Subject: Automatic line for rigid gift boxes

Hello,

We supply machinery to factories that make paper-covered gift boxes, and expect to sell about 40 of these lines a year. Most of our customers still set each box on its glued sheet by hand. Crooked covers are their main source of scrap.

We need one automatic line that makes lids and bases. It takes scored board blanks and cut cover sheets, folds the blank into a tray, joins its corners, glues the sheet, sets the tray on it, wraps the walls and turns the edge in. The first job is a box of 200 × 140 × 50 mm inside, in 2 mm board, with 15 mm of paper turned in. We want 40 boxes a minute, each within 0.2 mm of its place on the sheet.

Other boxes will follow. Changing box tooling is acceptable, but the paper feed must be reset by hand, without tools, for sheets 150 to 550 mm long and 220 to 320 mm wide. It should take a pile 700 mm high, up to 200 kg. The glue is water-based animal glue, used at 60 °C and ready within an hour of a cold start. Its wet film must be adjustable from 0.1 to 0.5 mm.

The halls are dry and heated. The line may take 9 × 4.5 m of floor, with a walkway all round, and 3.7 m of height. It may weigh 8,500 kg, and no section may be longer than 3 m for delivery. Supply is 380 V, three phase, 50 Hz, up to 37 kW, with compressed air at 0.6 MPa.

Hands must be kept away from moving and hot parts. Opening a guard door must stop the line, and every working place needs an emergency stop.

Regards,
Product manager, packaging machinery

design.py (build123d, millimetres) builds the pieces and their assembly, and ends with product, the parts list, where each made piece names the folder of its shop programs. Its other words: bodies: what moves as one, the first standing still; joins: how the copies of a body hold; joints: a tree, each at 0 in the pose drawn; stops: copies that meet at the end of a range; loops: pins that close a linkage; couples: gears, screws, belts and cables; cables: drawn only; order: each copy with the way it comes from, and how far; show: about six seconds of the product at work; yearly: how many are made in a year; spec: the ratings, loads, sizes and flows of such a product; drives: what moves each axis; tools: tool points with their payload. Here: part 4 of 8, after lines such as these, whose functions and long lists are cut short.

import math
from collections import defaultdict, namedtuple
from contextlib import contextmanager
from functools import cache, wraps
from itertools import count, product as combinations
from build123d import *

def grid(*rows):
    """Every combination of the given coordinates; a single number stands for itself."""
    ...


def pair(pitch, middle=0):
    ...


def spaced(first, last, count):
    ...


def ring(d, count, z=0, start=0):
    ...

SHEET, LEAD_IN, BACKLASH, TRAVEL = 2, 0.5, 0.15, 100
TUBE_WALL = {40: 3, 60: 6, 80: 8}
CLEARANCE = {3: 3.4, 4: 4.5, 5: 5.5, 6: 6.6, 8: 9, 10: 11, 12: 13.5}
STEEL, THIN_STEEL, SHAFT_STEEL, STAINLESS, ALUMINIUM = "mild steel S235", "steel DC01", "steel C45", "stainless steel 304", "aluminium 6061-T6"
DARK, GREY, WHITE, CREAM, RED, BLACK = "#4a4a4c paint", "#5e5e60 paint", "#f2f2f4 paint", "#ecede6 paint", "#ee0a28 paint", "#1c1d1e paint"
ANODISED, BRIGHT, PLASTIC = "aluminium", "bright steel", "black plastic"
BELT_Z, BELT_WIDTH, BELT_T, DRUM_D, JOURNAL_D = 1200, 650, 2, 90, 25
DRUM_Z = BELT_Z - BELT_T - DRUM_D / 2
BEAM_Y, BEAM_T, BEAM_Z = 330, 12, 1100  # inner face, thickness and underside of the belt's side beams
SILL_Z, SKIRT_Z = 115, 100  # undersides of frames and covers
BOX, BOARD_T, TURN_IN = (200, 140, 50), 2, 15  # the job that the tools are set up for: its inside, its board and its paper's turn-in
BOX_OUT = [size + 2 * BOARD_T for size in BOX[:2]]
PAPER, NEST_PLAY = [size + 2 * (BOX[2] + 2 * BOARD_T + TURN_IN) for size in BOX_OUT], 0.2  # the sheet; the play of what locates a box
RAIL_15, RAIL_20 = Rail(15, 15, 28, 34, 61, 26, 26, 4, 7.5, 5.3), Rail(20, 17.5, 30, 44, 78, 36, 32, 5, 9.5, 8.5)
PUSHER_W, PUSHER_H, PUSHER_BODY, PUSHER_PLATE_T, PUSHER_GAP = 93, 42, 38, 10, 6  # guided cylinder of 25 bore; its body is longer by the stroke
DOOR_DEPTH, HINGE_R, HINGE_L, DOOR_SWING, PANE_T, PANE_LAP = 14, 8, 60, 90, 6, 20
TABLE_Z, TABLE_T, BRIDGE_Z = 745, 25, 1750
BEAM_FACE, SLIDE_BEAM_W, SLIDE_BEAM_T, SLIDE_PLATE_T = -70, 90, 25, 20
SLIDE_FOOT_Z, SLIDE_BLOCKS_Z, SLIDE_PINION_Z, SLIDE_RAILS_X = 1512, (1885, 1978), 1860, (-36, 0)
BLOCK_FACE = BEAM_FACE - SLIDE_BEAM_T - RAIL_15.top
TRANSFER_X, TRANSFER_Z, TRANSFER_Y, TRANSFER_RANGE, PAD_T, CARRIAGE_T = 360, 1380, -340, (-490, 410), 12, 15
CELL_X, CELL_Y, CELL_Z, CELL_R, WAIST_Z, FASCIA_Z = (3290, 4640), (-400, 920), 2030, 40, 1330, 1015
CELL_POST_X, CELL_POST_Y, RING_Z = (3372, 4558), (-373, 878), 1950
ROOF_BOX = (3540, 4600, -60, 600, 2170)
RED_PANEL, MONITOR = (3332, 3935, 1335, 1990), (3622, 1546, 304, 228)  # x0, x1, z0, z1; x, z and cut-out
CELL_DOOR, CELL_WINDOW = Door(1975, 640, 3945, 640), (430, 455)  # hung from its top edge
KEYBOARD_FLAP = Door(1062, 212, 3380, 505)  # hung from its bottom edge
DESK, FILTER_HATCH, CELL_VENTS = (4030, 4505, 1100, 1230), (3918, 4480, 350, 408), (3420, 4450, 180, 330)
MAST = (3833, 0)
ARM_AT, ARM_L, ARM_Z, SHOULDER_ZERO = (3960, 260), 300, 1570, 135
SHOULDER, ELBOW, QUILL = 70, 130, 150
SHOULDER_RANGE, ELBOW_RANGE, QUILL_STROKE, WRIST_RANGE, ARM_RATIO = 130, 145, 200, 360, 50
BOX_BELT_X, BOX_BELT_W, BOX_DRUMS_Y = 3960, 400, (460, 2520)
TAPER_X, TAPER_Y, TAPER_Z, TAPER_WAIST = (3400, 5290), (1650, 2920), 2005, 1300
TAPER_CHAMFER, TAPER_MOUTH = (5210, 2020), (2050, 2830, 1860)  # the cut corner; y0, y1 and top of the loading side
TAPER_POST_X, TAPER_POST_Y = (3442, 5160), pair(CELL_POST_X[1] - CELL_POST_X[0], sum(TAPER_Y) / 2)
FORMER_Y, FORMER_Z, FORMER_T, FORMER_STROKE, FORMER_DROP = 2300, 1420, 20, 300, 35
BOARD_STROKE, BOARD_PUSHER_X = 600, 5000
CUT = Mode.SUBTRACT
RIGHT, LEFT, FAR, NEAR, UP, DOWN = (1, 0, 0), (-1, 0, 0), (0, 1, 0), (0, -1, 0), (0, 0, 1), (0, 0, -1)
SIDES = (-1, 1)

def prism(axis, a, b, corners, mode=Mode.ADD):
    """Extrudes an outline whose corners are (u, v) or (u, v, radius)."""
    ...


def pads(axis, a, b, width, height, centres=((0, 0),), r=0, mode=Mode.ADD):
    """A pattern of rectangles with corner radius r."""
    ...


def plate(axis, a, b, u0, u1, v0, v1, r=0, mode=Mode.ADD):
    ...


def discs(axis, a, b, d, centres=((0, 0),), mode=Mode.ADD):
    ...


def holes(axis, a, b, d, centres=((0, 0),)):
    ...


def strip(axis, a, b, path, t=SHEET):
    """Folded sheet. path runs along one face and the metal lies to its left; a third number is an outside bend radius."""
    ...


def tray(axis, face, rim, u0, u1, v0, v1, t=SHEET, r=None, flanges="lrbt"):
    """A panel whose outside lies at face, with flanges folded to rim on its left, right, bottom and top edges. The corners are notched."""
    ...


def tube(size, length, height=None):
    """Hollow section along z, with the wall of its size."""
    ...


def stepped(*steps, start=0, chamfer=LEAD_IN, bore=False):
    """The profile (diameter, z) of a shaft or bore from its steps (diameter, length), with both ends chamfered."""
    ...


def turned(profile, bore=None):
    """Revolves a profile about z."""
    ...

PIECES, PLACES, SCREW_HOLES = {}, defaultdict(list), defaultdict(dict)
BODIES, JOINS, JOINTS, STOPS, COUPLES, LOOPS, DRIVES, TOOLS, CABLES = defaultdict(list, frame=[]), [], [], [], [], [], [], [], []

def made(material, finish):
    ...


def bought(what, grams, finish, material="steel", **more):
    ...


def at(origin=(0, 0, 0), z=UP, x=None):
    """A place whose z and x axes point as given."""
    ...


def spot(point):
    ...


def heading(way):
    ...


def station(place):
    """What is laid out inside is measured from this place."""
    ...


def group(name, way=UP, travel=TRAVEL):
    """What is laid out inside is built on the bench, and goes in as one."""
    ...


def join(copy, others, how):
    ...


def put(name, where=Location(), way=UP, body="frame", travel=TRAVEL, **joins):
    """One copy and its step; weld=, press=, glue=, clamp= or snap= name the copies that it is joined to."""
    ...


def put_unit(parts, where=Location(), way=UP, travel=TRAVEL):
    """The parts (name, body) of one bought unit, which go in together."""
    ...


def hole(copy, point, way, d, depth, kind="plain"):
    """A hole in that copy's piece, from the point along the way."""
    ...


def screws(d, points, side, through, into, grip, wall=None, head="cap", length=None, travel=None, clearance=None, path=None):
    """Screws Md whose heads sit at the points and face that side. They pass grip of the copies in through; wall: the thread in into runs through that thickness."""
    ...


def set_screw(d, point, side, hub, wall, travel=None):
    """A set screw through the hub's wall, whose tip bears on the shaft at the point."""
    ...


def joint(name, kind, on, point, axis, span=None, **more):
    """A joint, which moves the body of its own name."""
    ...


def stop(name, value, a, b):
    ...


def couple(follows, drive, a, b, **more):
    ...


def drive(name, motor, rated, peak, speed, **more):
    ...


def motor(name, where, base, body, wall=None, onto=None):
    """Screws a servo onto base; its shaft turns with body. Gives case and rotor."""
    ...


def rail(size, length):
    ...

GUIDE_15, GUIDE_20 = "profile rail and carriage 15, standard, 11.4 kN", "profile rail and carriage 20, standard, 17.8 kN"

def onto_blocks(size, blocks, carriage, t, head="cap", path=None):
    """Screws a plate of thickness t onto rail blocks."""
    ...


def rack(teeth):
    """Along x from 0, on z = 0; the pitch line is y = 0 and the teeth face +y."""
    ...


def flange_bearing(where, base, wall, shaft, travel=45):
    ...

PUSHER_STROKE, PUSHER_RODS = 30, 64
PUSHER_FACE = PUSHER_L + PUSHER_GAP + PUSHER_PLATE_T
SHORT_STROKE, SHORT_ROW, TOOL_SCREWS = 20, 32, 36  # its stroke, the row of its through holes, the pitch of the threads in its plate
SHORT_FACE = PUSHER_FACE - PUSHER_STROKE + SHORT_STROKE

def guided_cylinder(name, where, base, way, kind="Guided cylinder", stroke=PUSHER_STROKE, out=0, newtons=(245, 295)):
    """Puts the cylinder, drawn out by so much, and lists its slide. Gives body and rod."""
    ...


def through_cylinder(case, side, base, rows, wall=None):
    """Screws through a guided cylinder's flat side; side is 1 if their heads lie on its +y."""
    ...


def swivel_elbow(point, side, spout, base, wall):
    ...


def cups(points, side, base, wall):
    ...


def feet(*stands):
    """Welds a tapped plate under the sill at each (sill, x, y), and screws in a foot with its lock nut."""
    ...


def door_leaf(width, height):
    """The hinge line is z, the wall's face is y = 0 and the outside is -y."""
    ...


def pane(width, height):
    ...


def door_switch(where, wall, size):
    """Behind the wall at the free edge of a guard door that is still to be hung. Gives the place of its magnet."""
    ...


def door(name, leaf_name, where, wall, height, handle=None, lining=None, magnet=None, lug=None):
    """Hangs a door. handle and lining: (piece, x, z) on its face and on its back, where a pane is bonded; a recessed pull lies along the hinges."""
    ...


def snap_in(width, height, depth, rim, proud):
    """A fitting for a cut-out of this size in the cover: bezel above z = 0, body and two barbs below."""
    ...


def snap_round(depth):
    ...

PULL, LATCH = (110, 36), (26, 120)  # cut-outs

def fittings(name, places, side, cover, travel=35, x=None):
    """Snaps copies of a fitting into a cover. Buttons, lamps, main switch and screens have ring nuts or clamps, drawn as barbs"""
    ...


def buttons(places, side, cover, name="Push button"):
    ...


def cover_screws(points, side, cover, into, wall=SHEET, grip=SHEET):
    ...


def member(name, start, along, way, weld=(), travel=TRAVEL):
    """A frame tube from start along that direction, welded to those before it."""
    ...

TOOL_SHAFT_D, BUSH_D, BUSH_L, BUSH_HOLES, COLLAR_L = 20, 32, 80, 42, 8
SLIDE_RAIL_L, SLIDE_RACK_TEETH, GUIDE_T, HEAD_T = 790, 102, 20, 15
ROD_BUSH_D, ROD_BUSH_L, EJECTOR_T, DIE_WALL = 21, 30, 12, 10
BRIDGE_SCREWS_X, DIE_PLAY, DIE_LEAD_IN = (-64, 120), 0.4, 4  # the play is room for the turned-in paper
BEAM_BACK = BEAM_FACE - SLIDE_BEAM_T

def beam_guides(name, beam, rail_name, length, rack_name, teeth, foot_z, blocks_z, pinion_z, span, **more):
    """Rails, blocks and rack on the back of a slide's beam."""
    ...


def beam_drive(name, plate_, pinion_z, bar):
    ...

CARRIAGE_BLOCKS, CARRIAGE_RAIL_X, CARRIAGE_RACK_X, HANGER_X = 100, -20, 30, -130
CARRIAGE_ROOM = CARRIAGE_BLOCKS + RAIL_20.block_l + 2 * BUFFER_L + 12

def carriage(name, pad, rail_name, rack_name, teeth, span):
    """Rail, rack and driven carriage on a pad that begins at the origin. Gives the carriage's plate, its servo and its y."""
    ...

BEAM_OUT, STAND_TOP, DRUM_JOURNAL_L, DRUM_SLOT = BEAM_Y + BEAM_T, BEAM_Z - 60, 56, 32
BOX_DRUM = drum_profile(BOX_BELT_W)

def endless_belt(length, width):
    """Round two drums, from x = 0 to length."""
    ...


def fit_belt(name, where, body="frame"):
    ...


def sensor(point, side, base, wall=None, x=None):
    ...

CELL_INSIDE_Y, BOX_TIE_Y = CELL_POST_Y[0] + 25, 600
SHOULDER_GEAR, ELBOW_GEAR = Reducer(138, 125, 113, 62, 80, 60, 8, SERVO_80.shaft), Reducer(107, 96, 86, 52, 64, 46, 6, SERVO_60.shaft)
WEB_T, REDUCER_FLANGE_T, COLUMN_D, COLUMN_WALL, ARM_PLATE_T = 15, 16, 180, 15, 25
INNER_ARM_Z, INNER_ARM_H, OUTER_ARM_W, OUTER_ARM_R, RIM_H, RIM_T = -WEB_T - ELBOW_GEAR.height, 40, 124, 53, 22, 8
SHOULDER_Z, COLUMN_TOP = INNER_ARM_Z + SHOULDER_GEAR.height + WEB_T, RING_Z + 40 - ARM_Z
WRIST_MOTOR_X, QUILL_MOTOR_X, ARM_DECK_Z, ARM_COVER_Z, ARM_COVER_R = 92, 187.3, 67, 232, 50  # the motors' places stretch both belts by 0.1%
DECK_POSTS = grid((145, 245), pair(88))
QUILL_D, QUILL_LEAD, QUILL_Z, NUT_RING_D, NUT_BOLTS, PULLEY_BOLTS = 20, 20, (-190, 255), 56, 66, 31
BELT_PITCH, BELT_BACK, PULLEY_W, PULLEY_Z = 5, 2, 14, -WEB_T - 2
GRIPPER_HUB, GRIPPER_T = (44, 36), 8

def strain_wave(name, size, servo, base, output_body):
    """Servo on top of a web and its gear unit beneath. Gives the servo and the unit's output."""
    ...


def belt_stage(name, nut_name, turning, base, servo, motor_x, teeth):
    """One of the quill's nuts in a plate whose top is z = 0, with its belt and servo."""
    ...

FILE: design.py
def outer_arm():
    arm = put("Outer arm", body="elbow")
    elbow, output = strain_wave("elbow", ELBOW_GEAR, "Arm servo", arm, "shoulder")
    wrist, _, wheel = belt_stage("wrist", "Spline nut", "wrist", arm, "Arm servo", WRIST_MOTOR_X, 20)
    spacers = [put("Deck spacer", Pos(x, y, 0), body="elbow", travel=10) for x, y in DECK_POSTS]
    with station(Pos(0, 0, ARM_DECK_Z)), group("arm deck", UP, 60):
        deck_ = put("Arm deck", body="elbow")
        lift, screw_nut, _ = belt_stage("quill", "Screw nut", "quill nut", deck_, "Arm servo", QUILL_MOTOR_X, 32)
    for spacer, (x, y) in zip(spacers, DECK_POSTS):
        screws(6, [(x, y, ARM_DECK_Z)], UP, [deck_, spacer], arm, ARM_DECK_Z, WEB_T)
    with station(Pos(ARM_L, 0, 0)):
        shaft = put("Quill", body="quill", travel=300)
        span = (-QUILL, QUILL_STROKE - QUILL)
        top, bottom = (put("Tool collar", Pos(0, 0, z), FAR, "quill", 30, clamp=shaft) for z in (ARM_DECK_Z + 28 - span[0] + COLLAR_L / 2, PULLEY_Z - PULLEY_W - span[1] - COLLAR_L / 2))
        joint("wrist", "hinge", "elbow", (0, 0, 0), UP, (-WRIST_RANGE, WRIST_RANGE))
        joint("quill", "slide", "wrist", (0, 0, 0), UP, span)
        joint("quill nut", "hinge", "elbow", (0, 0, ARM_DECK_Z), UP)
        stop("quill", span[0], top, screw_nut)
        stop("quill", span[1], bottom, wheel)
        with station(Pos(0, 0, QUILL_Z[0])), group("arm gripper", DOWN, 45):
            hub = put("Gripper hub", body="quill")
            hand = put("Gripper plate", way=DOWN, body="quill", travel=10)
            screws(4, ring(32, 4, -GRIPPER_T, 45), DOWN, hand, hub, GRIPPER_T)
            cups(grid(pair(124), pair(64), -GRIPPER_T), DOWN, hand, GRIPPER_T)
            TOOLS.append({"on": hand.name, "at": spot((0, 0, -GRIPPER_T)), "payload_kg": 10})  # the arm's own rating; these four cups are for a box of 0.45 kg
        for side in (RIGHT, FAR):
            set_screw(6, Vector(side) * QUILL_D / 2 + Vector(0, 0, QUILL_Z[0] + 24), side, hub, (GRIPPER_HUB[0] - QUILL_D) / 2)
    with group("arm cover", UP, 275):
        lid = put("Arm lid", body="elbow")
        shells = [put("Arm shell", Location((ARM_L / 2, 0, 0), (0, 0, turn)), DOWN, "elbow", weld=lid) for turn in (0, 180)]
        join(*shells, "weld")
    for shell, x in zip(shells, pair(-180, ARM_L / 2)):
        for s in SIDES:
            screws(4, [(x + 20, s * (OUTER_ARM_W / 2 + SHEET), -WEB_T / 2)], (0, s, 0), shell, arm, SHEET, head="button")
    couple("quill nut", "quill", screw_nut, shaft, ratio=-360 / QUILL_LEAD, unit=True)
    drive("wrist", wrist, 3.6, 10, 1000)
    drive("quill", lift, 350, 1000, 1000, brake=True, **{"with": "wrist"})
    drive("elbow", elbow, 39, 98, 550)
    return output, [elbow[0], wrist[0], lift[0]]


def scara(bridges):
    with station(Location((*ARM_AT, ARM_Z))):
        top = put("Arm plate", Pos(0, 0, COLUMN_TOP), travel=30)
        for bridge, x in zip(bridges, pair(300)):
            screws(8, grid(x, pair(200), COLUMN_TOP + ARM_PLATE_T), UP, top, bridge, ARM_PLATE_T, TUBE_WALL[80])
        with group("arm", [(0, 0, -90), (0, -900, 0)]):
            with station(Pos(0, 0, SHOULDER_Z)):
                base = put("Shoulder plate")
                shoulder, output = strain_wave("shoulder", SHOULDER_GEAR, "Brake servo", base, "shoulder")
            column = put("Arm column", travel=150)
            screws(8, ring(COLUMN_D - COLUMN_WALL, 6, SHOULDER_Z - WEB_T, 30), DOWN, base, column, WEB_T)
            joint("shoulder", "hinge", "frame", (0, 0, INNER_ARM_Z), UP, (-SHOULDER_RANGE - SHOULDER, SHOULDER_RANGE - SHOULDER))
            drive("shoulder", shoulder, 76, 216, 350)
            with station(Rot(0, 0, SHOULDER_ZERO + SHOULDER)):
                link = put("Inner arm", Pos(0, 0, INNER_ARM_Z), DOWN, "shoulder", 20)
                screws(8, ring(SHOULDER_GEAR.bolts, 6, INNER_ARM_Z - WEB_T), DOWN, link, output, WEB_T)
                with station(Location((ARM_L, 0, 0), (0, 0, ELBOW))):
                    joint("elbow", "hinge", "shoulder", (0, 0, INNER_ARM_Z), UP, (-ELBOW_RANGE - ELBOW, ELBOW_RANGE - ELBOW))
                    with group("outer arm", [(0, 0, 2), (0, -200, 0)]):
                        output, servos = outer_arm()
                screws(6, [(x + ARM_L, y, z) for x, y, z in ring(ELBOW_GEAR.bolts, 6, INNER_ARM_Z - WEB_T)], DOWN, link, output, WEB_T)
                cover = put("Inner arm cover", Pos(0, 0, INNER_ARM_Z), DOWN, "shoulder", 10)
                screws(4, grid(pair(ARM_L - 40, ARM_L / 2), pair(103), INNER_ARM_Z - INNER_ARM_H - SHEET), DOWN, cover, link, SHEET, head="button")
        screws(8, ring(COLUMN_D - COLUMN_WALL, 6, COLUMN_TOP + ARM_PLATE_T), UP, top, column, ARM_PLATE_T)
    return [shoulder[0]] + servos


# ---------------------------------------------------------------- Robot cell: covers

CELL_FLAT_X, CELL_FLAT_Y = (CELL_X[0] + CELL_R, CELL_X[1] - CELL_R), (CELL_Y[0] + CELL_R, CELL_Y[1] - CELL_R)
FRONT_X, FRONT_FACE = (CELL_POST_X[0] + 2, CELL_POST_X[1] - 2), CELL_Y[0]
CELL_WINDOW_AT = (HINGE_R + 340, 305)
BOX_WAY = pair(524, BOX_BELT_X)
DESK_SLOPE = [(FRONT_FACE + SHEET, DESK[2]), (FRONT_FACE + 40, DESK[2] + 60)]


def cell_side(side):
    x, post = CELL_X[side > 0], CELL_POST_X[side > 0]
    strip("z", SKIRT_Z, WAIST_Z, [(post, CELL_Y[0]), (x, CELL_Y[0], CELL_R), (x, CELL_Y[1], CELL_R), (post, CELL_Y[1])][::side])
    plate("x", x, x - side * SHEET, -BEAM_OUT - 4, BEAM_OUT + 4, BEAM_Z - 6, WAIST_Z + 20, 6, CUT)
    plate("x", x, x - side * SHEET, -40, 230, 215, 300, 10, CUT)  # cable way


@made(THIN_STEEL, DARK)
def make_cell_left_side():
    with BuildPart() as p:
        cell_side(-1)
    return p.part


@made(THIN_STEEL, DARK)
def make_cell_right_side():
    with BuildPart() as p:
        cell_side(1)
    return p.part


@made(THIN_STEEL, DARK)
def make_cell_front():
    with BuildPart() as p:
        plate("y", FRONT_FACE, FRONT_FACE + SHEET, *FRONT_X, SKIRT_Z, FASCIA_Z - 2, 3)
        plate("y", FRONT_FACE, FRONT_FACE + SHEET, FILTER_HATCH[0] + 30, FILTER_HATCH[1] - 30, FILTER_HATCH[2] + 6, FILTER_HATCH[3] - 6, 4, CUT)
        holes("y", FRONT_FACE, FRONT_FACE + SHEET, 13, grid(spaced(*CELL_VENTS[:2], 26), spaced(*CELL_VENTS[2:], 6)))
    return p.part


@made(THIN_STEEL, DARK)
def make_filter_hatch():
    with BuildPart() as p:
        plate("y", FRONT_FACE - SHEET, FRONT_FACE, *FILTER_HATCH, 4)
        pads("y", FRONT_FACE - SHEET, FRONT_FACE, *PULL, [(sum(FILTER_HATCH[:2]) / 2, sum(FILTER_HATCH[2:]) / 2)], 2, CUT)
    return p.part


@made(THIN_STEEL, DARK)
def make_cell_fascia():
    with BuildPart() as p:
        plate("y", FRONT_FACE, FRONT_FACE + SHEET, *FRONT_X, FASCIA_Z + 2, WAIST_Z - 2, 3)
        plate("y", FRONT_FACE, FRONT_FACE + SHEET, *DESK, 8, CUT)
    return p.part


@made(THIN_STEEL, RED)
def make_button_desk():
    (y0, z0), (y1, z1) = DESK_SLOPE
    with BuildPart() as p:
        strip("x", DESK[0] - 10, DESK[1] + 10, [(y0, z0 - 30), (y0, z0), (y1, z1), (y1, DESK[3] + 2), (y0, DESK[3] + 2), (y0, DESK[3] + 32)][::-1])
    return p.part


@made(THIN_STEEL, RED)
def make_keyboard_flap():
    with BuildPart() as p:
        door_leaf(KEYBOARD_FLAP.width, KEYBOARD_FLAP.height)
        holes("y", -DOOR_DEPTH, 0, 20, [(HINGE_R + KEYBOARD_FLAP.width - 24, KEYBOARD_FLAP.height / 2)])
    return p.part


@bought("flat industrial keyboard with touch pad, USB, self-adhesive", 520, PLASTIC, "ABS")
def make_keyboard():
    with BuildPart() as p:
        pads("y", 0, 10, 140, 400, r=5)
    return p.part


@made(THIN_STEEL, DARK)
def make_cell_back():
    with BuildPart() as p:
        plate("y", CELL_Y[1] - SHEET, CELL_Y[1], *FRONT_X, SKIRT_Z, WAIST_Z - 2, 3)
        plate("y", CELL_Y[1] - SHEET, CELL_Y[1], *BOX_WAY, BEAM_Z - 6, WAIST_Z + 20, 6, CUT)
        plate("y", CELL_Y[1] - SHEET, CELL_Y[1], 4230, 4400, 215, 300, 10, CUT)
    return p.part


@made(THIN_STEEL, WHITE)
def make_cell_hood():
    (y0, y1), leaf = CELL_Y, CELL_DOOR
    with BuildPart() as p:
        strip("x", *CELL_FLAT_X, [(y1, WAIST_Z), (y1, CELL_Z, CELL_R), (y0, CELL_Z, CELL_R), (y0, WAIST_Z)])
        plate("y", y0, y0 + SHEET, leaf.z + 20, leaf.z + leaf.height - 70, leaf.start - leaf.width + 20, RING_Z - 40, 10, CUT)
        pads("y", y0, y0 + SHEET, MONITOR[2] + 20, MONITOR[3] + 20, [MONITOR[:2]], 6, CUT)
        plate("z", CELL_Z - SHEET, CELL_Z, ROOF_BOX[0] + 50, ROOF_BOX[1] - 50, ROOF_BOX[2] + 50, ROOF_BOX[3] - 50, 10, CUT)
    return p.part


@made(THIN_STEEL, WHITE)
def make_cell_hood_side():
    half = (CELL_Y[1] - CELL_Y[0]) / 2
    with BuildPart() as p:
        plate("x", -SHEET, 0, CELL_R - half, half - CELL_R, WAIST_Z, CELL_Z - CELL_R)
    return p.part


def quarter_round(length):
    """Along z, from +x round to +y."""
    Cylinder(CELL_R, length, 90, align=None)
    holes("z", 0, length, 2 * (CELL_R - SHEET))


@bought("rolled steel edge section R40 x 2, 660 long", 640, WHITE, THIN_STEEL)
def make_hood_upright_edge():
    with BuildPart() as p:
        quarter_round(CELL_Z - CELL_R - WAIST_Z)
    return p.part


@bought("rolled steel edge section R40 x 2, 1240 long", 1200, WHITE, THIN_STEEL)
def make_hood_top_edge():
    with BuildPart() as p:
        quarter_round(CELL_FLAT_Y[1] - CELL_FLAT_Y[0])
    return p.part


@bought("pressed steel ball corner R40 x 2, weld-in", 37, WHITE, THIN_STEEL)
def make_ball_corner():
    with BuildPart() as p:
        Sphere(CELL_R, 0, 90, 90, align=None)
        Sphere(CELL_R - SHEET, mode=CUT)
    return p.part


@made(THIN_STEEL, RED)
def make_monitor_panel():
    with BuildPart() as p:
        plate("y", FRONT_FACE - SHEET, FRONT_FACE, *RED_PANEL, 12)
        pads("y", FRONT_FACE - SHEET, FRONT_FACE, *MONITOR[2:], [MONITOR[:2]], 2, CUT)
    return p.part


@bought("panel monitor 15 inch, 24 V 25 W, snap-in", 3200, "#1b1c1e plastic", "ABS")
def make_monitor():
    with BuildPart() as p:
        snap_in(*MONITOR[2:], 40, 16, 6)
        pads("z", 5, 6, *MONITOR[2:], mode=CUT)
    return p.part


@made(THIN_STEEL, WHITE)
def make_cell_door():
    with BuildPart() as p:
        door_leaf(CELL_DOOR.width, CELL_DOOR.height)
        pads("y", -DOOR_DEPTH, 0, *CELL_WINDOW, [CELL_WINDOW_AT], 16, CUT)
        pads("y", -DOOR_DEPTH, 0, *LATCH, [(HINGE_R + CELL_DOOR.width - 33, CELL_WINDOW_AT[1])], 2, CUT)
    return p.part


@made("PC", "#0c0d0f plastic")
def make_cell_window():
    return pane(*CELL_WINDOW)


@bought("snap-in bar handle 26 x 120, with magnetic catch", 60, PLASTIC, "PA6")
def make_bar_handle():
    with BuildPart() as p:
        snap_in(*LATCH, 11, 3, 3)
        pads("z", 3, 20, 16, LATCH[1], r=6)
    return p.part


@made(THIN_STEEL, WHITE)
def make_roof_box():
    x0, x1, y0, y1, top = ROOF_BOX
    with BuildPart() as p:
        strip("y", y0, y1, [(x1, CELL_Z), (x1, top), (x0, top, CELL_R), (x0, CELL_Z)])
    return p.part


@made(THIN_STEEL, WHITE)
def make_roof_box_side():
    x0, x1, _, _, top = ROOF_BOX
    with BuildPart() as p:
        prism("y", -SHEET / 2, SHEET / 2, [(x1, CELL_Z), (x1, top, 4), (x0, top, CELL_R), (x0, CELL_Z)])
    return p.part


@bought("signal lamp 22, amber, 24 V 1 W, on a 110 mm stem", 70, "#b9ad94 plastic", "PC")
def make_stem_lamp():
    with BuildPart() as p:
        snap_round(12)
        turned([(10, 5), (10, 105), (22, 108), (22, 130), (14, 135)])
    return p.part


def cell_hood():
    middle = sum(CELL_Y) / 2
    with group("cell hood", UP, 720):
        hood = put("Cell hood")
        for s, x in zip(SIDES, CELL_FLAT_X):
            with station(Location((x, middle, 0), (0, 0, 90 - 90 * s))):
                half, shoulder = CELL_FLAT_Y[1] - middle, CELL_Z - CELL_R
                edges = [put("Hood upright edge", Location((0, v * half, WAIST_Z), (0, 0, 45 * v - 45)), RIGHT, travel=50, weld=hood) for v in SIDES]
                edges.append(put("Hood top edge", at((0, -half, shoulder), FAR, UP), RIGHT, travel=50, weld=hood))
                for v in SIDES:
                    put("Ball corner", Location((0, v * half, shoulder), (0, 0, 45 * v - 45)), RIGHT, travel=50, weld=[edges[v > 0], edges[2]])
                put("Cell hood side", Pos(CELL_R, 0, 0), RIGHT, travel=20, weld=edges)
        box = put("Roof box", travel=20, weld=hood)
        for s, y in zip(SIDES, ROOF_BOX[2:4]):
            put("Roof box side", Pos(0, y + s * SHEET / 2, 0), (0, s, 0), travel=20, weld=[box, hood])
    return hood, box


def cell_sides(frame):
    for s, name, x, front, rear in zip(SIDES, ("Cell left side", "Cell right side"), CELL_POST_X, frame.front, frame.rear):
        side = put(name, way=(s, 0, 0), travel=200)
        for y, way, post in ((CELL_Y[0], NEAR, front), (CELL_Y[1], FAR, rear)):
            cover_screws(grid(x + 18 * s, y, (260, 1270)), way, side, post, TUBE_WALL[80])


# The door's gas spring. With the door open it works on an arm of 150, and balances the door's 18 N m.
GAS_SPRING, EYE_W, SPRING_LUG, SPRING_LUG_EYE = "gas spring 15 x 6, stroke 200, 120 N, eyes 6", 8, (12, 34, 20), 27
SPRING_X = CELL_DOOR.z + 42
SPRING_ENDS = [Vector(SPRING_X, FRONT_FACE + SHEET + SPRING_LUG_EYE, WAIST_Z + 13), Vector(SPRING_X, FRONT_FACE + SHEET - DOOR_DEPTH + SPRING_LUG_EYE, CELL_DOOR.start + HINGE_R - 150)]
SPRING_L = (SPRING_ENDS[1] - SPRING_ENDS[0]).length


def spring_eye(z):
    discs("x", -EYE_W / 2, EYE_W / 2, 16, [(0, z)])
    holes("x", -EYE_W / 2, EYE_W / 2, 6.1, [(0, z)])


@bought(GAS_SPRING, 150, BLACK)
def make_gas_spring_tube():
    with BuildPart() as p:
        discs("z", 6, 16, 7)
        discs("z", 16, 300, 15)
        holes("z", 60, 290, 13)
        holes("z", 290, 300, 6.1)
        spring_eye(0)
    return p.part


@bought(GAS_SPRING, 90, "chrome")
def make_gas_spring_rod():
    with BuildPart() as p:
        discs("z", 70, 80, 12.9)
        discs("z", 80, SPRING_L - 6, 6)
        spring_eye(SPRING_L)
    return p.part


@made(STEEL, WHITE)
def make_spring_lug():
    t, length, height = SPRING_LUG
    with BuildPart() as p:
        prism("x", -t, 0, [(-SPRING_LUG_EYE, -height / 2), (length - SPRING_LUG_EYE, -height / 2, 5), (length - SPRING_LUG_EYE, height / 2, 5), (-SPRING_LUG_EYE, height / 2)])
    return p.part


def cell_door(hood):
    """The gas spring goes onto the hood first. Its upper screw comes in by the belt's opening."""
    (low, high), face = SPRING_ENDS, Vector(RIGHT) * (EYE_W / 2 + 0.2)
    along, where = tuple((high - low).normalized()), at((CELL_DOOR.z, FRONT_FACE, CELL_DOOR.start + HINGE_R), RIGHT, DOWN)
    lug = put("Spring lug", Pos(low - face), [(0, 10, 0), (0, 0, 60), (0, -80, 0)], weld=hood)
    put_unit([("Gas spring tube", "gas spring"), ("Gas spring rod", "gas spring rod")], Plane(low, RIGHT, along).location, [(10, 0, 0), (0, 0, 30), (0, -80, 0)])
    screws(6, [tuple(low + face)], RIGHT, [], lug, 2 * face.X, SPRING_LUG[0], length=20, path=[(26, 0, 0), (0, 0, 60), (0, -80, 0)])  # shoulder screws
    leaf = door("cell door", "Cell door", where, hood, CELL_DOOR.height, ("Bar handle", HINGE_R + CELL_DOOR.width - 33, CELL_WINDOW_AT[1]), ("Cell window", *CELL_WINDOW_AT),
                door_switch(where, hood, CELL_DOOR), where.inverse() * Pos(high - face))
    screws(6, [tuple(high + face)], RIGHT, [], PLACES["Spring lug"][-1], 2 * face.X, SPRING_LUG[0], length=20, path=[(26, 0, 0), (0, 90, 0), (0, 0, BELT_Z + 70 - high.Z), (0, 150, 0), (700, 0, 0)])
    joint("gas spring", "hinge", "frame", tuple(low), RIGHT)
    joint("gas spring rod", "slide", "gas spring", tuple(low), along)
    LOOPS.append({"between": ["gas spring rod", leaf.body], "at": spot(tuple(high)), "axis": heading(RIGHT)})


def cell_covers(frame):
    """Gives the fittings that take a cable."""
    wall, xs = TUBE_WALL[80], (CELL_POST_X[0] + 18, CELL_POST_X[1] - 18)
    hood, box = cell_hood()
    with group("fascia", NEAR, 60):
        fascia = put("Cell fascia")
        desk = put("Button desk", way=FAR, travel=20)
        cover_screws(grid(DESK[:2], FRONT_FACE, (DESK[2] - 16, DESK[3] + 20)), NEAR, fascia, desk)
        low, high = (Vector(0, *c) for c in DESK_SLOPE)
        out = tuple(Vector(0, low.Z - high.Z, high.Y - low.Y).normalized())
        row = [tuple((low + high) / 2 + Vector(x, 0, 0)) for x in spaced(DESK[0] + 55, DESK[1] - 45, 7)]
        keys = buttons(row[:-1], out, desk) + buttons(row[-1:], out, desk, "Stop button")
    front = put("Cell front", way=NEAR, travel=20)
    for x, post, rear in zip(xs, frame.front, frame.rear):
        cover_screws(grid(x, FRONT_FACE, (260, 960)), NEAR, front, post, wall)
        cover_screws(grid(x, FRONT_FACE, (1036, 1305)), NEAR, fascia, post, wall)
        cover_screws(grid(x, CELL_Y[1], (1400, 1860)), FAR, hood, rear, wall)
    panel = put("Monitor panel", way=NEAR, travel=10)
    cover_screws(grid(xs[0], FRONT_FACE - SHEET, (1400, 1860)), NEAR, [panel, hood], frame.front[0], wall, 2 * SHEET)
    cover_screws(grid(RED_PANEL[1] - 20, FRONT_FACE - SHEET, (1400, 1860)), NEAR, panel, hood)
    cover_screws(grid(xs[1], FRONT_FACE, (1400, 1860)), NEAR, hood, frame.front[1], wall)
    screen = fittings("Monitor", [(MONITOR[0], FRONT_FACE - SHEET, MONITOR[1])], NEAR, panel, 50)
    hatch, z = put("Filter hatch", way=NEAR, travel=10), sum(FILTER_HATCH[2:]) / 2
    cover_screws(grid((FILTER_HATCH[0] + 15, FILTER_HATCH[1] - 15), FRONT_FACE - SHEET, z), NEAR, hatch, front)
    fittings("Recessed pull", [(sum(FILTER_HATCH[:2]) / 2, FRONT_FACE - SHEET, z)], NEAR, hatch)
    cell_door(hood)
    where = at((KEYBOARD_FLAP.z + KEYBOARD_FLAP.height, FRONT_FACE, KEYBOARD_FLAP.start - HINGE_R), LEFT, UP)
    door("keyboard flap", "Keyboard flap", where, fascia, KEYBOARD_FLAP.height, lining=("Keyboard", HINGE_R + 90, KEYBOARD_FLAP.height / 2))
    return keys + screen + buttons([(*MAST, ROOF_BOX[4])], UP, box, "Stem lamp")


def cell_back(frame):
    back = put("Cell back", way=FAR, travel=20)
    for x, post in zip((CELL_POST_X[0] + 18, CELL_POST_X[1] - 18), frame.rear):
        cover_screws(grid(x, CELL_Y[1], (260, 1270)), FAR, back, post, TUBE_WALL[80])


# ---------------------------------------------------------------- Box belt, from the corner taper into the cell
# Guides keep the box straight. The belt runs it against the nest's end; a sensor sees it, and a pusher squares it against the fence for the arm.

BOX_BEAM_X, BOX_BEAM_OUT = BOX_BELT_W / 2 + 5, BOX_BELT_W / 2 + 5 + BEAM_T
BOX_BEAM_Y, BED_Y = (BOX_DRUMS_Y[0] - 70, BOX_DRUMS_Y[1] + 70), (BOX_DRUMS_Y[0] + 60, BOX_DRUMS_Y[1] - 60)
BOX_BEAM_MID, BOX_BEAM_TOP, BOX_LANE, BOX_GUIDE_Y, BOX_GUIDE_H = BOX_BEAM_X + BEAM_T / 2, BELT_Z + 2, BOX_OUT[0] / 2 + 3, (722, 2420), 30
PICK_Y, NEST_Y, NEST_T = 560, (440, 720), 15  # the middle of the waiting box; the nest's ends


@made(SHAFT_STEEL, "zinc steel")
def make_box_drum():
    with BuildPart() as p:
        turned(BOX_DRUM)
    return p.part


@made(STEEL, BLACK)
def make_box_belt_beam():
    with BuildPart() as p:
        plate("x", -BEAM_T / 2, BEAM_T / 2, *BOX_BEAM_Y, BEAM_Z, BOX_BEAM_TOP, 6)
        holes("x", -BEAM_T / 2, BEAM_T / 2, DRUM_SLOT, grid(BOX_DRUMS_Y, DRUM_Z))
    return p.part


@made(STAINLESS, "stainless steel")
def make_box_belt_bed():
    top = BELT_Z - BELT_T - 0.5
    with BuildPart() as p:
        strip("y", *BED_Y, [(BOX_BEAM_X, top - 50), (BOX_BEAM_X, top), (-BOX_BEAM_X, top), (-BOX_BEAM_X, top - 50)])
    return p.part


@bought("endless elastic conveyor belt 400 x 4380 x 2, polyurethane, fitted with 0.5% stretch", 4100, "#2f6b4a rubber", "rubber", flexible=True)
def make_box_belt():
    return endless_belt(BOX_DRUMS_Y[1] - BOX_DRUMS_Y[0], BOX_BELT_W)


@made(STAINLESS, "stainless steel")
def make_box_guide():
    with BuildPart() as p:
        strip("y", *pair(BOX_GUIDE_Y[1] - BOX_GUIDE_Y[0]), [(BOX_LANE, BOX_BEAM_TOP + BOX_GUIDE_H), (BOX_LANE, BOX_BEAM_TOP), (BOX_BEAM_OUT, BOX_BEAM_TOP)])
    return p.part


@made(ALUMINIUM, ANODISED)
def make_box_nest():
    (y0, y1), fence, mouth, end = NEST_Y, BOX_OUT[0] / 2, BOX_LANE + 3, PICK_Y - BOX_OUT[1] / 2
    with BuildPart() as p:
        prism("z", BOX_BEAM_TOP, BOX_BEAM_TOP + NEST_T, [(-BOX_BEAM_OUT, y0, 6), (BOX_BEAM_OUT, y0, 6), (BOX_BEAM_OUT, y1, 6), (mouth, y1, 3), (mouth, end), (-fence, end),
                                                         (-fence, y1 - 80), (-mouth, y1, 3), (-BOX_BEAM_OUT, y1, 6)])
    return p.part


def box_conveyor(table):
    bodies = ("box belt idler", "box belt")
    with station(Pos(BOX_BELT_X, 0, 0)):
        with group("box conveyor", UP, 120):
            beams = [put("Box belt beam", Pos(-BOX_BEAM_MID, 0, 0))]
            bed = put("Box belt bed", way=RIGHT)
            drums = [put("Box drum", at((0, y, DRUM_Z), RIGHT), RIGHT, body, 70) for y, body in zip(BOX_DRUMS_Y, bodies)]
            beams.append(put("Box belt beam", Pos(BOX_BEAM_MID, 0, 0), RIGHT))
            for s, side_beam in zip(SIDES, beams):
                screws(5, grid(s * BOX_BEAM_OUT, spaced(BED_Y[0] + 60, BED_Y[1] - 60, 3), DRUM_Z + 15), (s, 0, 0), side_beam, bed, BEAM_T, SHEET, "button", clearance=CLEARANCE[6])
                for y, drum in zip(BOX_DRUMS_Y, drums if s > 0 else drums[:1]):
                    flange_bearing(at((s * BOX_BEAM_OUT, y, DRUM_Z), (s, 0, 0)), side_beam, BEAM_T, drum, 50)
            servo = motor("Roller servo", at((-BOX_BEAM_OUT, BOX_DRUMS_Y[1], DRUM_Z), RIGHT), beams[0], bodies[1], BEAM_T, drums[1])
            belt = fit_belt("Box belt", Location((0, BOX_DRUMS_Y[0], DRUM_Z), (0, 0, 90)))
            for s, side_beam in zip(SIDES, beams):
                fence = put("Box guide", Location((0, sum(BOX_GUIDE_Y) / 2, 0), (0, 0, 90 - 90 * s)), travel=20)
                screws(5, grid(s * BOX_BEAM_MID, spaced(BOX_GUIDE_Y[0] + 60, BOX_GUIDE_Y[1] - 60, 4), BOX_BEAM_TOP + SHEET), UP, fence, side_beam, SHEET, head="button", clearance=6.6)
        for s, side_beam in zip(SIDES, beams):
            screws(6, grid(s * BOX_BEAM_MID, (1850, 2420), BEAM_Z - TABLE_T), DOWN, table, side_beam, TABLE_T, travel=150)
        for y, body in zip(BOX_DRUMS_Y, bodies):
            joint(body, "hinge", "frame", (0, y, DRUM_Z), RIGHT)
    couple(*bodies, *drums, belt=belt.name)
    drive(bodies[1], servo, 11, 33, 1300)
    return beams, servo[0]


def box_conveyor_nose(beams, tie):
    for s, side_beam in zip(SIDES, beams):
        x, wall = BOX_BELT_X + s * BOX_BEAM_MID, TUBE_WALL[80]
        hole(tie, (x, BOX_TIE_Y, BEAM_Z - 80), UP, 15, wall)
        screws(6, [(x, BOX_TIE_Y, BEAM_Z - wall)], DOWN, tie, side_beam, wall, travel=100)
    top = BOX_BEAM_TOP + NEST_T
    with station(Pos(BOX_BELT_X, 0, 0)):
        with group("box nest", UP, 40):
            nest = put("Box nest")
            rear = BOX_OUT[0] / 2 + NEST_PLAY + SHORT_STROKE + SHORT_FACE
            case, _ = guided_cylinder("nest pusher", at((rear, PICK_Y, top + PUSHER_H / 2), LEFT), nest, NEAR, "Short cylinder", SHORT_STROKE)
            through_cylinder(case, -1, nest, SHORT_ROW)
            eye = sensor((0, PICK_Y - BOX_OUT[1] / 2 - 23, top), UP, nest, x=LEFT)
        for s, side_beam in zip(SIDES, beams):
            screws(6, grid(s * BOX_BEAM_MID, (NEST_Y[0] + 55, NEST_Y[1] - 30), top), UP, nest, side_beam, NEST_T)
    return case, eye


# ---------------------------------------------------------------- Corner taper: frame

TAPER_LONG = TAPER_POST_X[1] - TAPER_POST_X[0] - 80
TAPER_TOP, TAPER_BRIDGE_Z, TAPER_BRIDGE_Y = TAPER_Z - SHEET, BRIDGE_Z - FORMER_DROP, FORMER_Y + BLOCK_FACE - SLIDE_PLATE_T - 40
TaperFrame = namedtuple("TaperFrame", "posts floor table bridge lintel")


@made(STEEL, BLACK)
def make_taper_long_tie():
    with BuildPart() as p:
        tube(80, TAPER_LONG)
    return p.part


@made(STEEL, GREY)
def make_taper_deck():
    with BuildPart() as p:
        plate("z", BEAM_Z - TABLE_T, BEAM_Z, TAPER_POST_X[0] + 45, TAPER_POST_X[1] - 45, TAPER_POST_Y[0] - 30, TAPER_POST_Y[1] + 30, 10)
        pads("z", BEAM_Z - TABLE_T, BEAM_Z, 200, 90, grid((3620, 4500), 1850), 20, CUT)  # cable ways
    return p.part


def taper_frame():
    (x0, x1), low, middle = TAPER_POST_X, SILL_Z + 40, BEAM_Z - TABLE_T - 40
    posts, rails = {}, {}
    for y, way in zip(TAPER_POST_Y, (NEAR, FAR)):
        with group("taper side", way):
            posts[x0, y] = put("Frame post", Pos(x0, y, SILL_Z))
            rails[y] = [member("Taper long tie", (x0 + 40, y, z), RIGHT, RIGHT, [posts[x0, y]]) for z in (low, middle, RING_Z)]
            posts[x1, y] = put("Frame post", Pos(x1, y, SILL_Z), RIGHT, weld=rails[y])
    cross = {(x, z): member("Frame tie", (x, TAPER_POST_Y[0] + 40, z), FAR, way, [posts[x, y] for y in TAPER_POST_Y]) for x, way in ((x0, LEFT), (x1, RIGHT)) for z in (low, middle, TAPER_BRIDGE_Z)}
    bridge = member("Taper long tie", (x0 + 40, TAPER_BRIDGE_Y, TAPER_BRIDGE_Z), RIGHT, UP, [cross[x, TAPER_BRIDGE_Z] for x in TAPER_POST_X])
    floor = put("Taper deck", Pos(0, 0, SILL_Z + 80 + TABLE_T - BEAM_Z), NEAR, travel=1300, weld=[rails[y][0] for y in TAPER_POST_Y])
    table = put("Taper deck", way=NEAR, travel=1300, weld=[rails[y][1] for y in TAPER_POST_Y])
    feet(*((rails[y][0], x, y) for y in TAPER_POST_Y for x in spaced(x0 + 100, x1 - 100, 3)))
    return TaperFrame(posts, floor, table, bridge, cross[x1, TAPER_BRIDGE_Z])


# ---------------------------------------------------------------- Corner taper: former, tape heads and magazine
# Measured from the plunger's axis. The plunger drives the blank through the plate, and heated pads tape its corners beneath it.
# It then carries the box down to the belt, where two leaves spring in over the rim and strip it off.

BLANK = (BOX[0] + 2 * BOX[2] + 2 * BOARD_T, BOX[1] + 2 * BOX[2] + 2 * BOARD_T)
FORMER_POSTS, FORMER_UNDER, PUSHER_T = grid((-300, 320, 900), pair(600)), FORMER_Z - FORMER_T, 6
FORMER_FOOT_Z, FORMER_RAIL_L, FORMER_RACK_TEETH, PLUNGER_Z = 1830, 500, 58, BELT_Z + BOARD_T + 1 + FORMER_STROKE + FORMER_DROP
BOARD_RAIL_L, BOARD_PAD_Y = BOARD_STROKE + CARRIAGE_ROOM, HANGER_X - PUSHER_T / 2
TAPE_PAD, TAPE_NOTCH, REEL_AT, REEL = (48, 25, 25), 12, (195, 110), (150, 76, 19)
PAD_SPACER_L, PAD_BITE, TAPE_FEEDER_X, TAPE_FEEDER_Z, BLANK_GUIDE_T = 5, 1, (6, 96), (-100, -54), 6  # at full stroke a pad reaches past the corner by its bite
MAGAZINE_H, MAGAZINE_T, HEATER_D, BLANK_SUCTION = 260, 10, 6.5, (BOARD_STROKE - 70, -60)
LEAF_W, LEAF_T, LEAF_FLANGE, LEAF_TIP, PLUNGER_GROOVE = 30, 1, (110, 135), (BOX[0] / 2 - 3, BELT_Z + BOX[2] + 5), (6, 44)  # the flange's ends; the tip's x and z; depth and width


@made(STEEL, "zinc steel")
def make_former_plate():
    with BuildPart() as p:
        plate("z", FORMER_UNDER, FORMER_Z, -340, 940, -330, 330, 15)
        pads("z", FORMER_UNDER, FORMER_Z, BOX[0] + 2 * BOARD_T + 1, BOX[1] + 2 * BOARD_T + 1, r=2, mode=CUT)
        plate("z", FORMER_UNDER, FORMER_Z, BLANK[0] / 2 - 15, BOARD_STROKE + BLANK[0] / 2 + 45, -8, 8, 7, CUT)
    return p.part


@made(STEEL, "zinc steel")
def make_blank_guide():
    x, y, end = BLANK[0] / 2 + 0.5, BLANK[1] / 2 + 0.5, BOARD_STROKE - BLANK[0] / 2 - 13
    half = [(-x - 20, y + 20, 10), (end, y + 20, 3), (end, y + 4, 2), (end - 30, y), (-x, y, 3)]
    with BuildPart() as p:
        prism("z", FORMER_Z, FORMER_Z + BLANK_GUIDE_T, half + [(c[0], -c[1], *c[2:]) for c in half[::-1]])
    return p.part


@made(STEEL, GREY)
def make_former_post():
    with BuildPart() as p:
        discs("z", BEAM_Z, FORMER_UNDER, 40)
    return p.part


@made(ALUMINIUM, "#3a3b3d paint")
def make_former_beam():
    with BuildPart() as p:
        pads("z", FORMER_FOOT_Z, FORMER_FOOT_Z + FORMER_RAIL_L, SLIDE_BEAM_W, SLIDE_BEAM_T, [(0, BEAM_FACE - SLIDE_BEAM_T / 2)])
    return p.part


@bought(GUIDE_15, 730, "ground steel")
def make_former_rail():
    return rail(RAIL_15, FORMER_RAIL_L)


@bought("rack module 2, 20 x 20 x 364, hardened", 1000, "blackened steel", "steel C45")
def make_former_rack():
    return rack(FORMER_RACK_TEETH)


@made(STEEL, "zinc steel")
def make_former_ram():
    with BuildPart() as p:
        discs("z", PLUNGER_Z + BOX[2], FORMER_FOOT_Z - GUIDE_T, 40)
    return p.part


@made(ALUMINIUM, ANODISED)
def make_plunger():
    with BuildPart() as p:
        pads("z", 0, BOX[2], *BOX[:2], r=2)
        pads("z", 0, BOX[2], 2 * PLUNGER_GROOVE[0], PLUNGER_GROOVE[1], grid(pair(BOX[0]), 0), PLUNGER_GROOVE[0] - 0.5, CUT)  # for the stripper leaves
        pads("z", 0, BOX[2] - 15, BOX[0] - 2 * DIE_WALL, BOX[1] - 2 * DIE_WALL, r=12, mode=CUT)
    return p.part


@made("stainless spring steel 301", "stainless steel")
def make_stripper_leaf():
    with BuildPart() as p:
        strip("y", *pair(LEAF_W), [(LEAF_FLANGE[1], FORMER_UNDER), (LEAF_FLANGE[0], FORMER_UNDER, 5 * LEAF_T), LEAF_TIP], LEAF_T)
    return p.part


@made("brass C360", "brass")
def make_tape_pad():
    width, height, depth = TAPE_PAD
    half = [(width / 2, 0, 1), (width / 2, depth, 1), (TAPE_NOTCH, depth)]
    with BuildPart() as p:
        prism("y", -height / 2, height / 2, [(-c[0], *c[1:]) for c in half[::-1]] + half + [(0, depth - TAPE_NOTCH, 3.5)])
        holes("y", -height / 2, height / 2, HEATER_D, [(0, 6)])
    return p.part


@bought("cartridge heater 6.5 x 25, 230 V 150 W, with thermocouple and thermal fuse", 5, "stainless steel", "stainless steel")
def make_cartridge_heater():
    with BuildPart() as p:
        turned(stepped((HEATER_D - 0.04, TAPE_PAD[1]), start=-TAPE_PAD[1] / 2))
    return p.part


@bought("steatite spacer 10 x 4.5 x 5", 1, "#e8e4d8 plastic", "ceramic")
def make_pad_spacer():
    with BuildPart() as p:
        discs("z", 0, PAD_SPACER_L, 10)
    return p.part

@bought("tape feeder with shear, for 19 tape, stepper with driver 24 V 30 W", 420, ANODISED, "aluminium")
def make_tape_feeder():
    with BuildPart() as p:
        plate("y", *pair(REEL[2] + 6), *TAPE_FEEDER_X, *TAPE_FEEDER_Z, 4)
        plate("z", TAPE_FEEDER_Z[1] - 10, TAPE_FEEDER_Z[1], TAPE_FEEDER_X[0] + 5, TAPE_FEEDER_X[0] + 6, *pair(REEL[2] + 1), mode=CUT)  # the tape rises here
    return p.part


@made(STEEL, "zinc steel")
def make_reel_stand():
    (x, drop), (z0, z1) = REEL_AT, TAPE_FEEDER_Z
    with BuildPart() as p:
        prism("y", 0, 10, [(x + 30, 0), (x - 30, 0), (x - 30, z1 - 4, 10), (20, z1 - 4, 5), (20, z0 + 2, 5), (x - 20, z0 + 2, 10), (x - 14, -drop - 16, 12), (x + 14, -drop - 16, 12)])
    return p.part


REEL_HUB = "tape reel hub for 76 cores, with friction brake, axle tapped M8"


@bought(REEL_HUB, 54, BRIGHT)
def make_reel_axle():
    with BuildPart() as p:
        turned(stepped((16, 8), (22, 10), (16, 8)))
    return p.part


@bought(REEL_HUB, 330, "#cbb88f plastic", "PA6")
def make_tape_reel():
    with BuildPart() as p:
        turned(stepped((REEL[0], REEL[2]), (REEL[1], 3), start=3), stepped((16.1, 4.95), (22.1, 10.1), (16.1, 6.95), start=3, chamfer=0))
    return p.part


@made(ALUMINIUM, ANODISED)
def make_magazine_side():
    with BuildPart() as p:
        pads("y", -MAGAZINE_T / 2, MAGAZINE_T / 2, BLANK[0] + 2, MAGAZINE_H, [(0, MAGAZINE_H / 2)])
        pads("y", -MAGAZINE_T / 2, MAGAZINE_T / 2, BLANK[0] - 90, MAGAZINE_H - 90, [(0, MAGAZINE_H / 2)], 15, CUT)
    return p.part


@made(STAINLESS, "stainless steel")
def make_magazine_gate():
    with BuildPart() as p:
        plate("x", -2, 2, -BLANK[1] / 2 - MAGAZINE_T - 5, BLANK[1] / 2 + MAGAZINE_T + 5, 0, MAGAZINE_H, 2)
        plate("x", -2, 2, -PUSHER_T, PUSHER_T, -3, BOARD_T, mode=CUT)  # way for the pusher's finger
        plate("x", -2, 2, -50, 50, 70, MAGAZINE_H + 30, 20, CUT)
    return p.part


@made(STEEL, DARK)
def make_board_pad():
    with BuildPart() as p:
        plate("z", 0, PAD_T, -34, 34, 0, BOARD_RAIL_L, 4)
    return p.part


@bought(GUIDE_20, 1800, "ground steel")
def make_board_rail():
    return rail(RAIL_20, BOARD_RAIL_L)


@made(STEEL, "blackened steel")
def make_board_pusher():
    """The back of its finger is a ramp, which slips under the stack on the way home."""
    foot, tip, top = BEAM_Z + PAD_T + RAIL_20.top - 4, BOARD_STROKE + BLANK[0] / 2 + BOX_BELT_X - BOARD_PUSHER_X, FORMER_Z + 0.8 * BOARD_T
    with BuildPart() as p:
        prism("y", -PUSHER_T / 2, PUSHER_T / 2, [(-44, foot, 3), (44, foot, 3), (44, foot + 60, 20), (-60, top - 40, 20), (tip + 30, top - 40, 6), (tip + 30, FORMER_Z - 1), (tip + 4, top), (tip, top), (tip, top - 85, 10), (-110, top - 95, 30), (-44, foot + 70, 30)])
    return p.part


def tape_head(name, former):
    """+x points outward from the box's corner."""
    rear, z = PUSHER_STROKE + TAPE_PAD[2] - TAPE_NOTCH + PAD_SPACER_L + PUSHER_FACE - PAD_BITE, FORMER_UNDER - PUSHER_H / 2
    with group("tape head", DOWN, 50):
        where = at((rear, 0, z), LEFT, NEAR)
        case, rod = guided_cylinder(name, where, former, UP)
        with station(where * Pos(0, 0, PUSHER_FACE + PAD_SPACER_L)):
            spacers = [put("Pad spacer", Pos(x, -5, -PAD_SPACER_L), body=name, travel=10) for x in pair(36)]  # they keep the heat from the cylinder
            with group("tape pad", UP, 20):
                pad = put("Tape pad", body=name)
                heater = put("Cartridge heater", at((0, 0, 6), FAR), NEAR, name, 45, glue=pad)  # set in ceramic cement
            for spacer, x in zip(spacers, pair(36)):
                screws(4, [(x, -5, TAPE_PAD[2])], UP, [pad, spacer], rod, TAPE_PAD[2] + PAD_SPACER_L, PUSHER_PLATE_T, "sunk", 40)
    through_cylinder(case, -1, former, 25)
    with station(Pos(0, 0, FORMER_UNDER)):
        y = REEL[2] / 2 + 3
        centre = (REEL_AT[0], y, -REEL_AT[1])
        with group("tape supply", DOWN, 20):
            stand_ = put("Reel stand", Pos(0, y, 0))
            feeder_ = put("Tape feeder", way=NEAR, travel=10)
            screws(4, grid((40, 80), y + 10, sum(TAPE_FEEDER_Z) / 2), FAR, stand_, feeder_, 10)
            axle, _ = put_unit([("Reel axle", "frame"), ("Tape reel", name + " reel")], at(centre, NEAR), NEAR, 30)
            screws(8, [(centre[0], y + 10, centre[2])], FAR, stand_, axle, 10, length=20)
        screws(6, grid(pair(36, REEL_AT[0]), y + 5, FORMER_T), UP, former, stand_, FORMER_T)
        joint(name + " reel", "hinge", "frame", centre, FAR)
    return case, heater, feeder_


def former(frame):
    with station(Pos(BOX_BELT_X, FORMER_Y, 0)):
        with station(Location((BOARD_PUSHER_X - BOX_BELT_X - BOARD_RAIL_L + CARRIAGE_ROOM / 2, BOARD_PAD_Y, BEAM_Z), (0, 0, -90))):
            pad = put("Board pad", travel=20, weld=frame.table)
            slider, pusher_servo, _ = carriage("board pusher", pad, "Board rail", "Slide rack", SLIDE_RACK_TEETH, (-BOARD_STROKE, 0))
        pusher = put("Board pusher", Pos(BOARD_PUSHER_X - BOX_BELT_X, 0, 0), FAR, slider.body, 20)
        screws(6, grid(pair(32, BOARD_PUSHER_X - BOX_BELT_X), PUSHER_T / 2, BEAM_Z + PAD_T + RAIL_20.top + CARRIAGE_T / 2), FAR, pusher, slider, PUSHER_T, length=20)
        posts = [put("Former post", Pos(x, y, 0), travel=20, weld=frame.table) for x, y in FORMER_POSTS]
        with group("former plate", [(0, 0, 190), (0, 1000, 0)]):
            plate_ = put("Former plate")
            heads = []
            for s in SIDES:
                leaf = put("Stripper leaf", Rot(0, 0, 90 - 90 * s), DOWN, travel=20)
                screws(4, grid(s * (LEAF_FLANGE[1] - 9), pair(16), FORMER_UNDER - LEAF_T), DOWN, leaf, plate_, LEAF_T, head="button")
            swivel_elbow((*BLANK_SUCTION, FORMER_UNDER), DOWN, RIGHT, plate_, FORMER_T)  # its suction holds the lowest blank flat for the gate
            for k, (u, v) in enumerate(grid(SIDES, SIDES)):
                with station(Location((u * (BOX[0] / 2 + BOARD_T), v * (BOX[1] / 2 + BOARD_T), 0), (0, 0, math.degrees(math.atan2(v, u))))):
                    heads.append(tape_head(f"tape head {k + 1}", plate_))
        for post, (x, y) in zip(posts, FORMER_POSTS):
            screws(12, [(x, y, FORMER_Z)], UP, plate_, post, FORMER_T)
        screws(5, grid((0, 380), pair(BLANK[1] + 21), FORMER_Z + BLANK_GUIDE_T), UP, put("Blank guide", travel=10), plate_, BLANK_GUIDE_T, FORMER_T)
        with station(Pos(BOARD_STROKE, 0, FORMER_Z)):
            offset = BLANK[1] / 2 + 1 + MAGAZINE_T / 2
            with group("magazine", UP, 20):
                sides = [put("Magazine side", Pos(0, s * offset, 0)) for s in SIDES]
                for s in SIDES:
                    gap = BOARD_T * (1.5 if s < 0 else 0.25)  # one blank passes the front gate, none the back
                    gate = put("Magazine gate", Pos(s * (BLANK[0] / 2 + 3), 0, gap), (s, 0, 0), travel=10)
                    for v, side in zip(SIDES, sides):
                        screws(5, grid(s * (BLANK[0] / 2 + 5), v * offset, pair(180, MAGAZINE_H / 2 + gap)), (s, 0, 0), gate, side, 4, head="button")
            for v, side in zip(SIDES, sides):
                screws(6, grid(pair(200), v * offset, -FORMER_T), DOWN, plate_, side, FORMER_T)
        with station(Pos(0, 0, -FORMER_DROP)):
            with group("former slide", [(0, 10, 0), (0, 0, 850)]):
                beam_ = put("Former beam", body="former")
                blocks, bar = beam_guides("former", beam_, "Former rail", FORMER_RAIL_L, "Former rack", FORMER_RACK_TEETH, FORMER_FOOT_Z, SLIDE_BLOCKS_Z, SLIDE_PINION_Z, (-FORMER_STROKE, 0))
                back = put("Slide plate", way=NEAR, travel=20)
                onto_blocks(RAIL_15, blocks, back, SLIDE_PLATE_T, "sunk")
                foot = put("Slide foot", Pos(0, 0, FORMER_FOOT_Z), DOWN, "former", 20)
                screws(8, grid((-32, 0, 32), BEAM_BACK + SLIDE_BEAM_T / 2, FORMER_FOOT_Z - GUIDE_T), DOWN, foot, beam_, GUIDE_T)
                ram = put("Former ram", way=DOWN, body="former", travel=20)
                screws(8, [(0, 0, FORMER_FOOT_Z)], UP, foot, ram, GUIDE_T)
                plunger = put("Plunger", Pos(0, 0, PLUNGER_Z), DOWN, "former", 20)
                screws(6, grid(pair(22), 0, PLUNGER_Z + BOX[2] - 15), DOWN, plunger, ram, 15, travel=70)
            screws(8, grid(BRIDGE_SCREWS_X, BLOCK_FACE, pair(36, BRIDGE_Z)), FAR, back, frame.bridge, SLIDE_PLATE_T, TUBE_WALL[80])
            return pusher_servo, beam_drive("former", back, SLIDE_PINION_Z, bar), heads


# ---------------------------------------------------------------- Corner taper: loading side
# A rack holds the next pile of blanks. Over it hang the ejector and the filter that draw on the magazine.

STORE, STORE_T, STORE_Z, STORE_TOP = (4940, 5280, 2375, 2700), 12, 1340, 1640
STORE_BAY, STORE_POST_D, STORE_WALL_T = (4972, 5276, 2415, 2662), 30, 6  # where the blanks lie
STORE_POSTS = grid((5010, 5235), STORE_BAY[2] - STORE_POST_D / 2) + [(STORE_BAY[0] - STORE_POST_D / 2, sum(STORE_BAY[2:]) / 2)]
HEADER, HEADER_X, HEADER_T = (2070, 2820, 1650, 1900), TAPER_POST_X[1] + 40, 6
EJECTOR_AT, FILTER_AT, FILTER_DEPTH = (2330, 1775), (2590, 1760), 72


@made(STEEL, BLACK)
def make_store_foot():
    with BuildPart() as p:
        plate("z", BEAM_Z, BEAM_Z + STORE_T, *STORE, 10)
    return p.part


@made(STEEL, "blackened steel")
def make_store_post():
    with BuildPart() as p:
        discs("z", BEAM_Z + STORE_T, STORE_TOP, STORE_POST_D)
    return p.part


@made(THIN_STEEL, BLACK)
def make_store_shelf():
    x0, x1, y0, y1 = STORE_BAY
    with BuildPart() as p:
        tray("z", STORE_Z, BEAM_Z + STORE_T, x0 + 1, x1, y0 + 1, y1 - 1, flanges="rb")
    return p.part


@made(STEEL, "#9a9b9d paint")
def make_store_wall():
    with BuildPart() as p:
        prism("y", STORE_BAY[3], STORE_BAY[3] + STORE_WALL_T, [(STORE[0] + 10, BEAM_Z + STORE_T), (STORE_BAY[1], BEAM_Z + STORE_T), (STORE_BAY[1], STORE_TOP, 20), (STORE[0] + 10, STORE_TOP, 20)])
    return p.part


@made(STEEL, BLACK)
def make_header_plate():
    with BuildPart() as p:
        plate("x", HEADER_X, HEADER_X + HEADER_T, *HEADER, 10)
    return p.part


@bought("multistage vacuum ejector, 600 NL/min, with valve 24 V 2 W, gauge and silencer", 2100, "#7d876a paint", "aluminium")
def make_vacuum_ejector():
    with BuildPart() as p:
        pads("z", 0, 5, 300, 170, r=6)
        pads("z", 5, 56, 300, 84, [(0, 24)], 8)
        discs("x", -140, 60, 52, [(-42, 31)])
        pads("z", 5, 48, 60, 50, [(110, -42)], 4)
        discs("z", 56, 74, 52, [(-70, 26)])
        pads("z", 53, 56, 120, 5, grid(60, spaced(2, 50, 4)), mode=CUT)
    return p.part


@bought("vacuum filter G3/4 with bowl, on a wall bracket", 640, PLASTIC, "PA6")
def make_vacuum_filter():
    with BuildPart() as p:
        pads("z", 0, 5, 130, 50, r=5)
        pads("z", 5, FILTER_DEPTH, 90, 56, r=8)
        discs("y", -140, -28, FILTER_DEPTH - 10, [(0, FILTER_DEPTH / 2 + 2)])
    return p.part


def loading_side(frame):
    """Gives ejector and filter."""
    with group("blank store", RIGHT, 400):
        foot = put("Store foot")
        for x, y in STORE_POSTS:
            screws(6, [(x, y, BEAM_Z)], DOWN, foot, put("Store post", Pos(x, y, 0), travel=20), STORE_T, head="sunk")
        for name in ("Store wall", "Store shelf"):
            put(name, travel=20, weld=foot)
    screws(8, grid(5085, (STORE[2] + 16, STORE[3] - 16), BEAM_Z + STORE_T), UP, foot, frame.table, STORE_T, TABLE_T)
    face, units = HEADER_X + HEADER_T, []
    with group("header", RIGHT, 100):
        header = put("Header plate")
        for name, centre, points in (("Vacuum ejector", EJECTOR_AT, grid(pair(240), (-77, 77), 5)), ("Vacuum filter", FILTER_AT, grid(pair(112), 0, 5))):
            with station(at((face, *centre), RIGHT)):
                units.append(put(name, travel=20))
                screws(5, points, UP, units[-1], header, 5, HEADER_T, "button", 10)
    screws(8, grid(face, (HEADER[0] + 50, HEADER[1] - 100), TAPER_BRIDGE_Z), RIGHT, header, frame.lintel, HEADER_T, TUBE_WALL[80])
    return units


# ---------------------------------------------------------------- Corner taper: covers

TAPER_CORNER = [(TAPER_X[0], TAPER_Y[0]), (TAPER_CHAMFER[0], TAPER_Y[0]), (TAPER_X[1], TAPER_CHAMFER[1]), (TAPER_X[1], TAPER_MOUTH[0])]
TAPER_BACK = [(TAPER_X[1], TAPER_MOUTH[1] - 100), (TAPER_X[1], TAPER_Y[1]), (TAPER_X[0], TAPER_Y[1])]
OUTLET_Z = 1335


@made(THIN_STEEL, BLACK)
def make_taper_base_front():
    with BuildPart() as p:
        strip("z", SKIRT_Z, TAPER_WAIST, TAPER_CORNER)
        plate("y", TAPER_Y[0], TAPER_Y[0] + SHEET, *BOX_WAY, BEAM_Z - 6, OUTLET_Z, 6, CUT)
        plate("y", TAPER_Y[0], TAPER_Y[0] + SHEET, 4230, 4400, 215, 300, 10, CUT)  # cable way
    return p.part
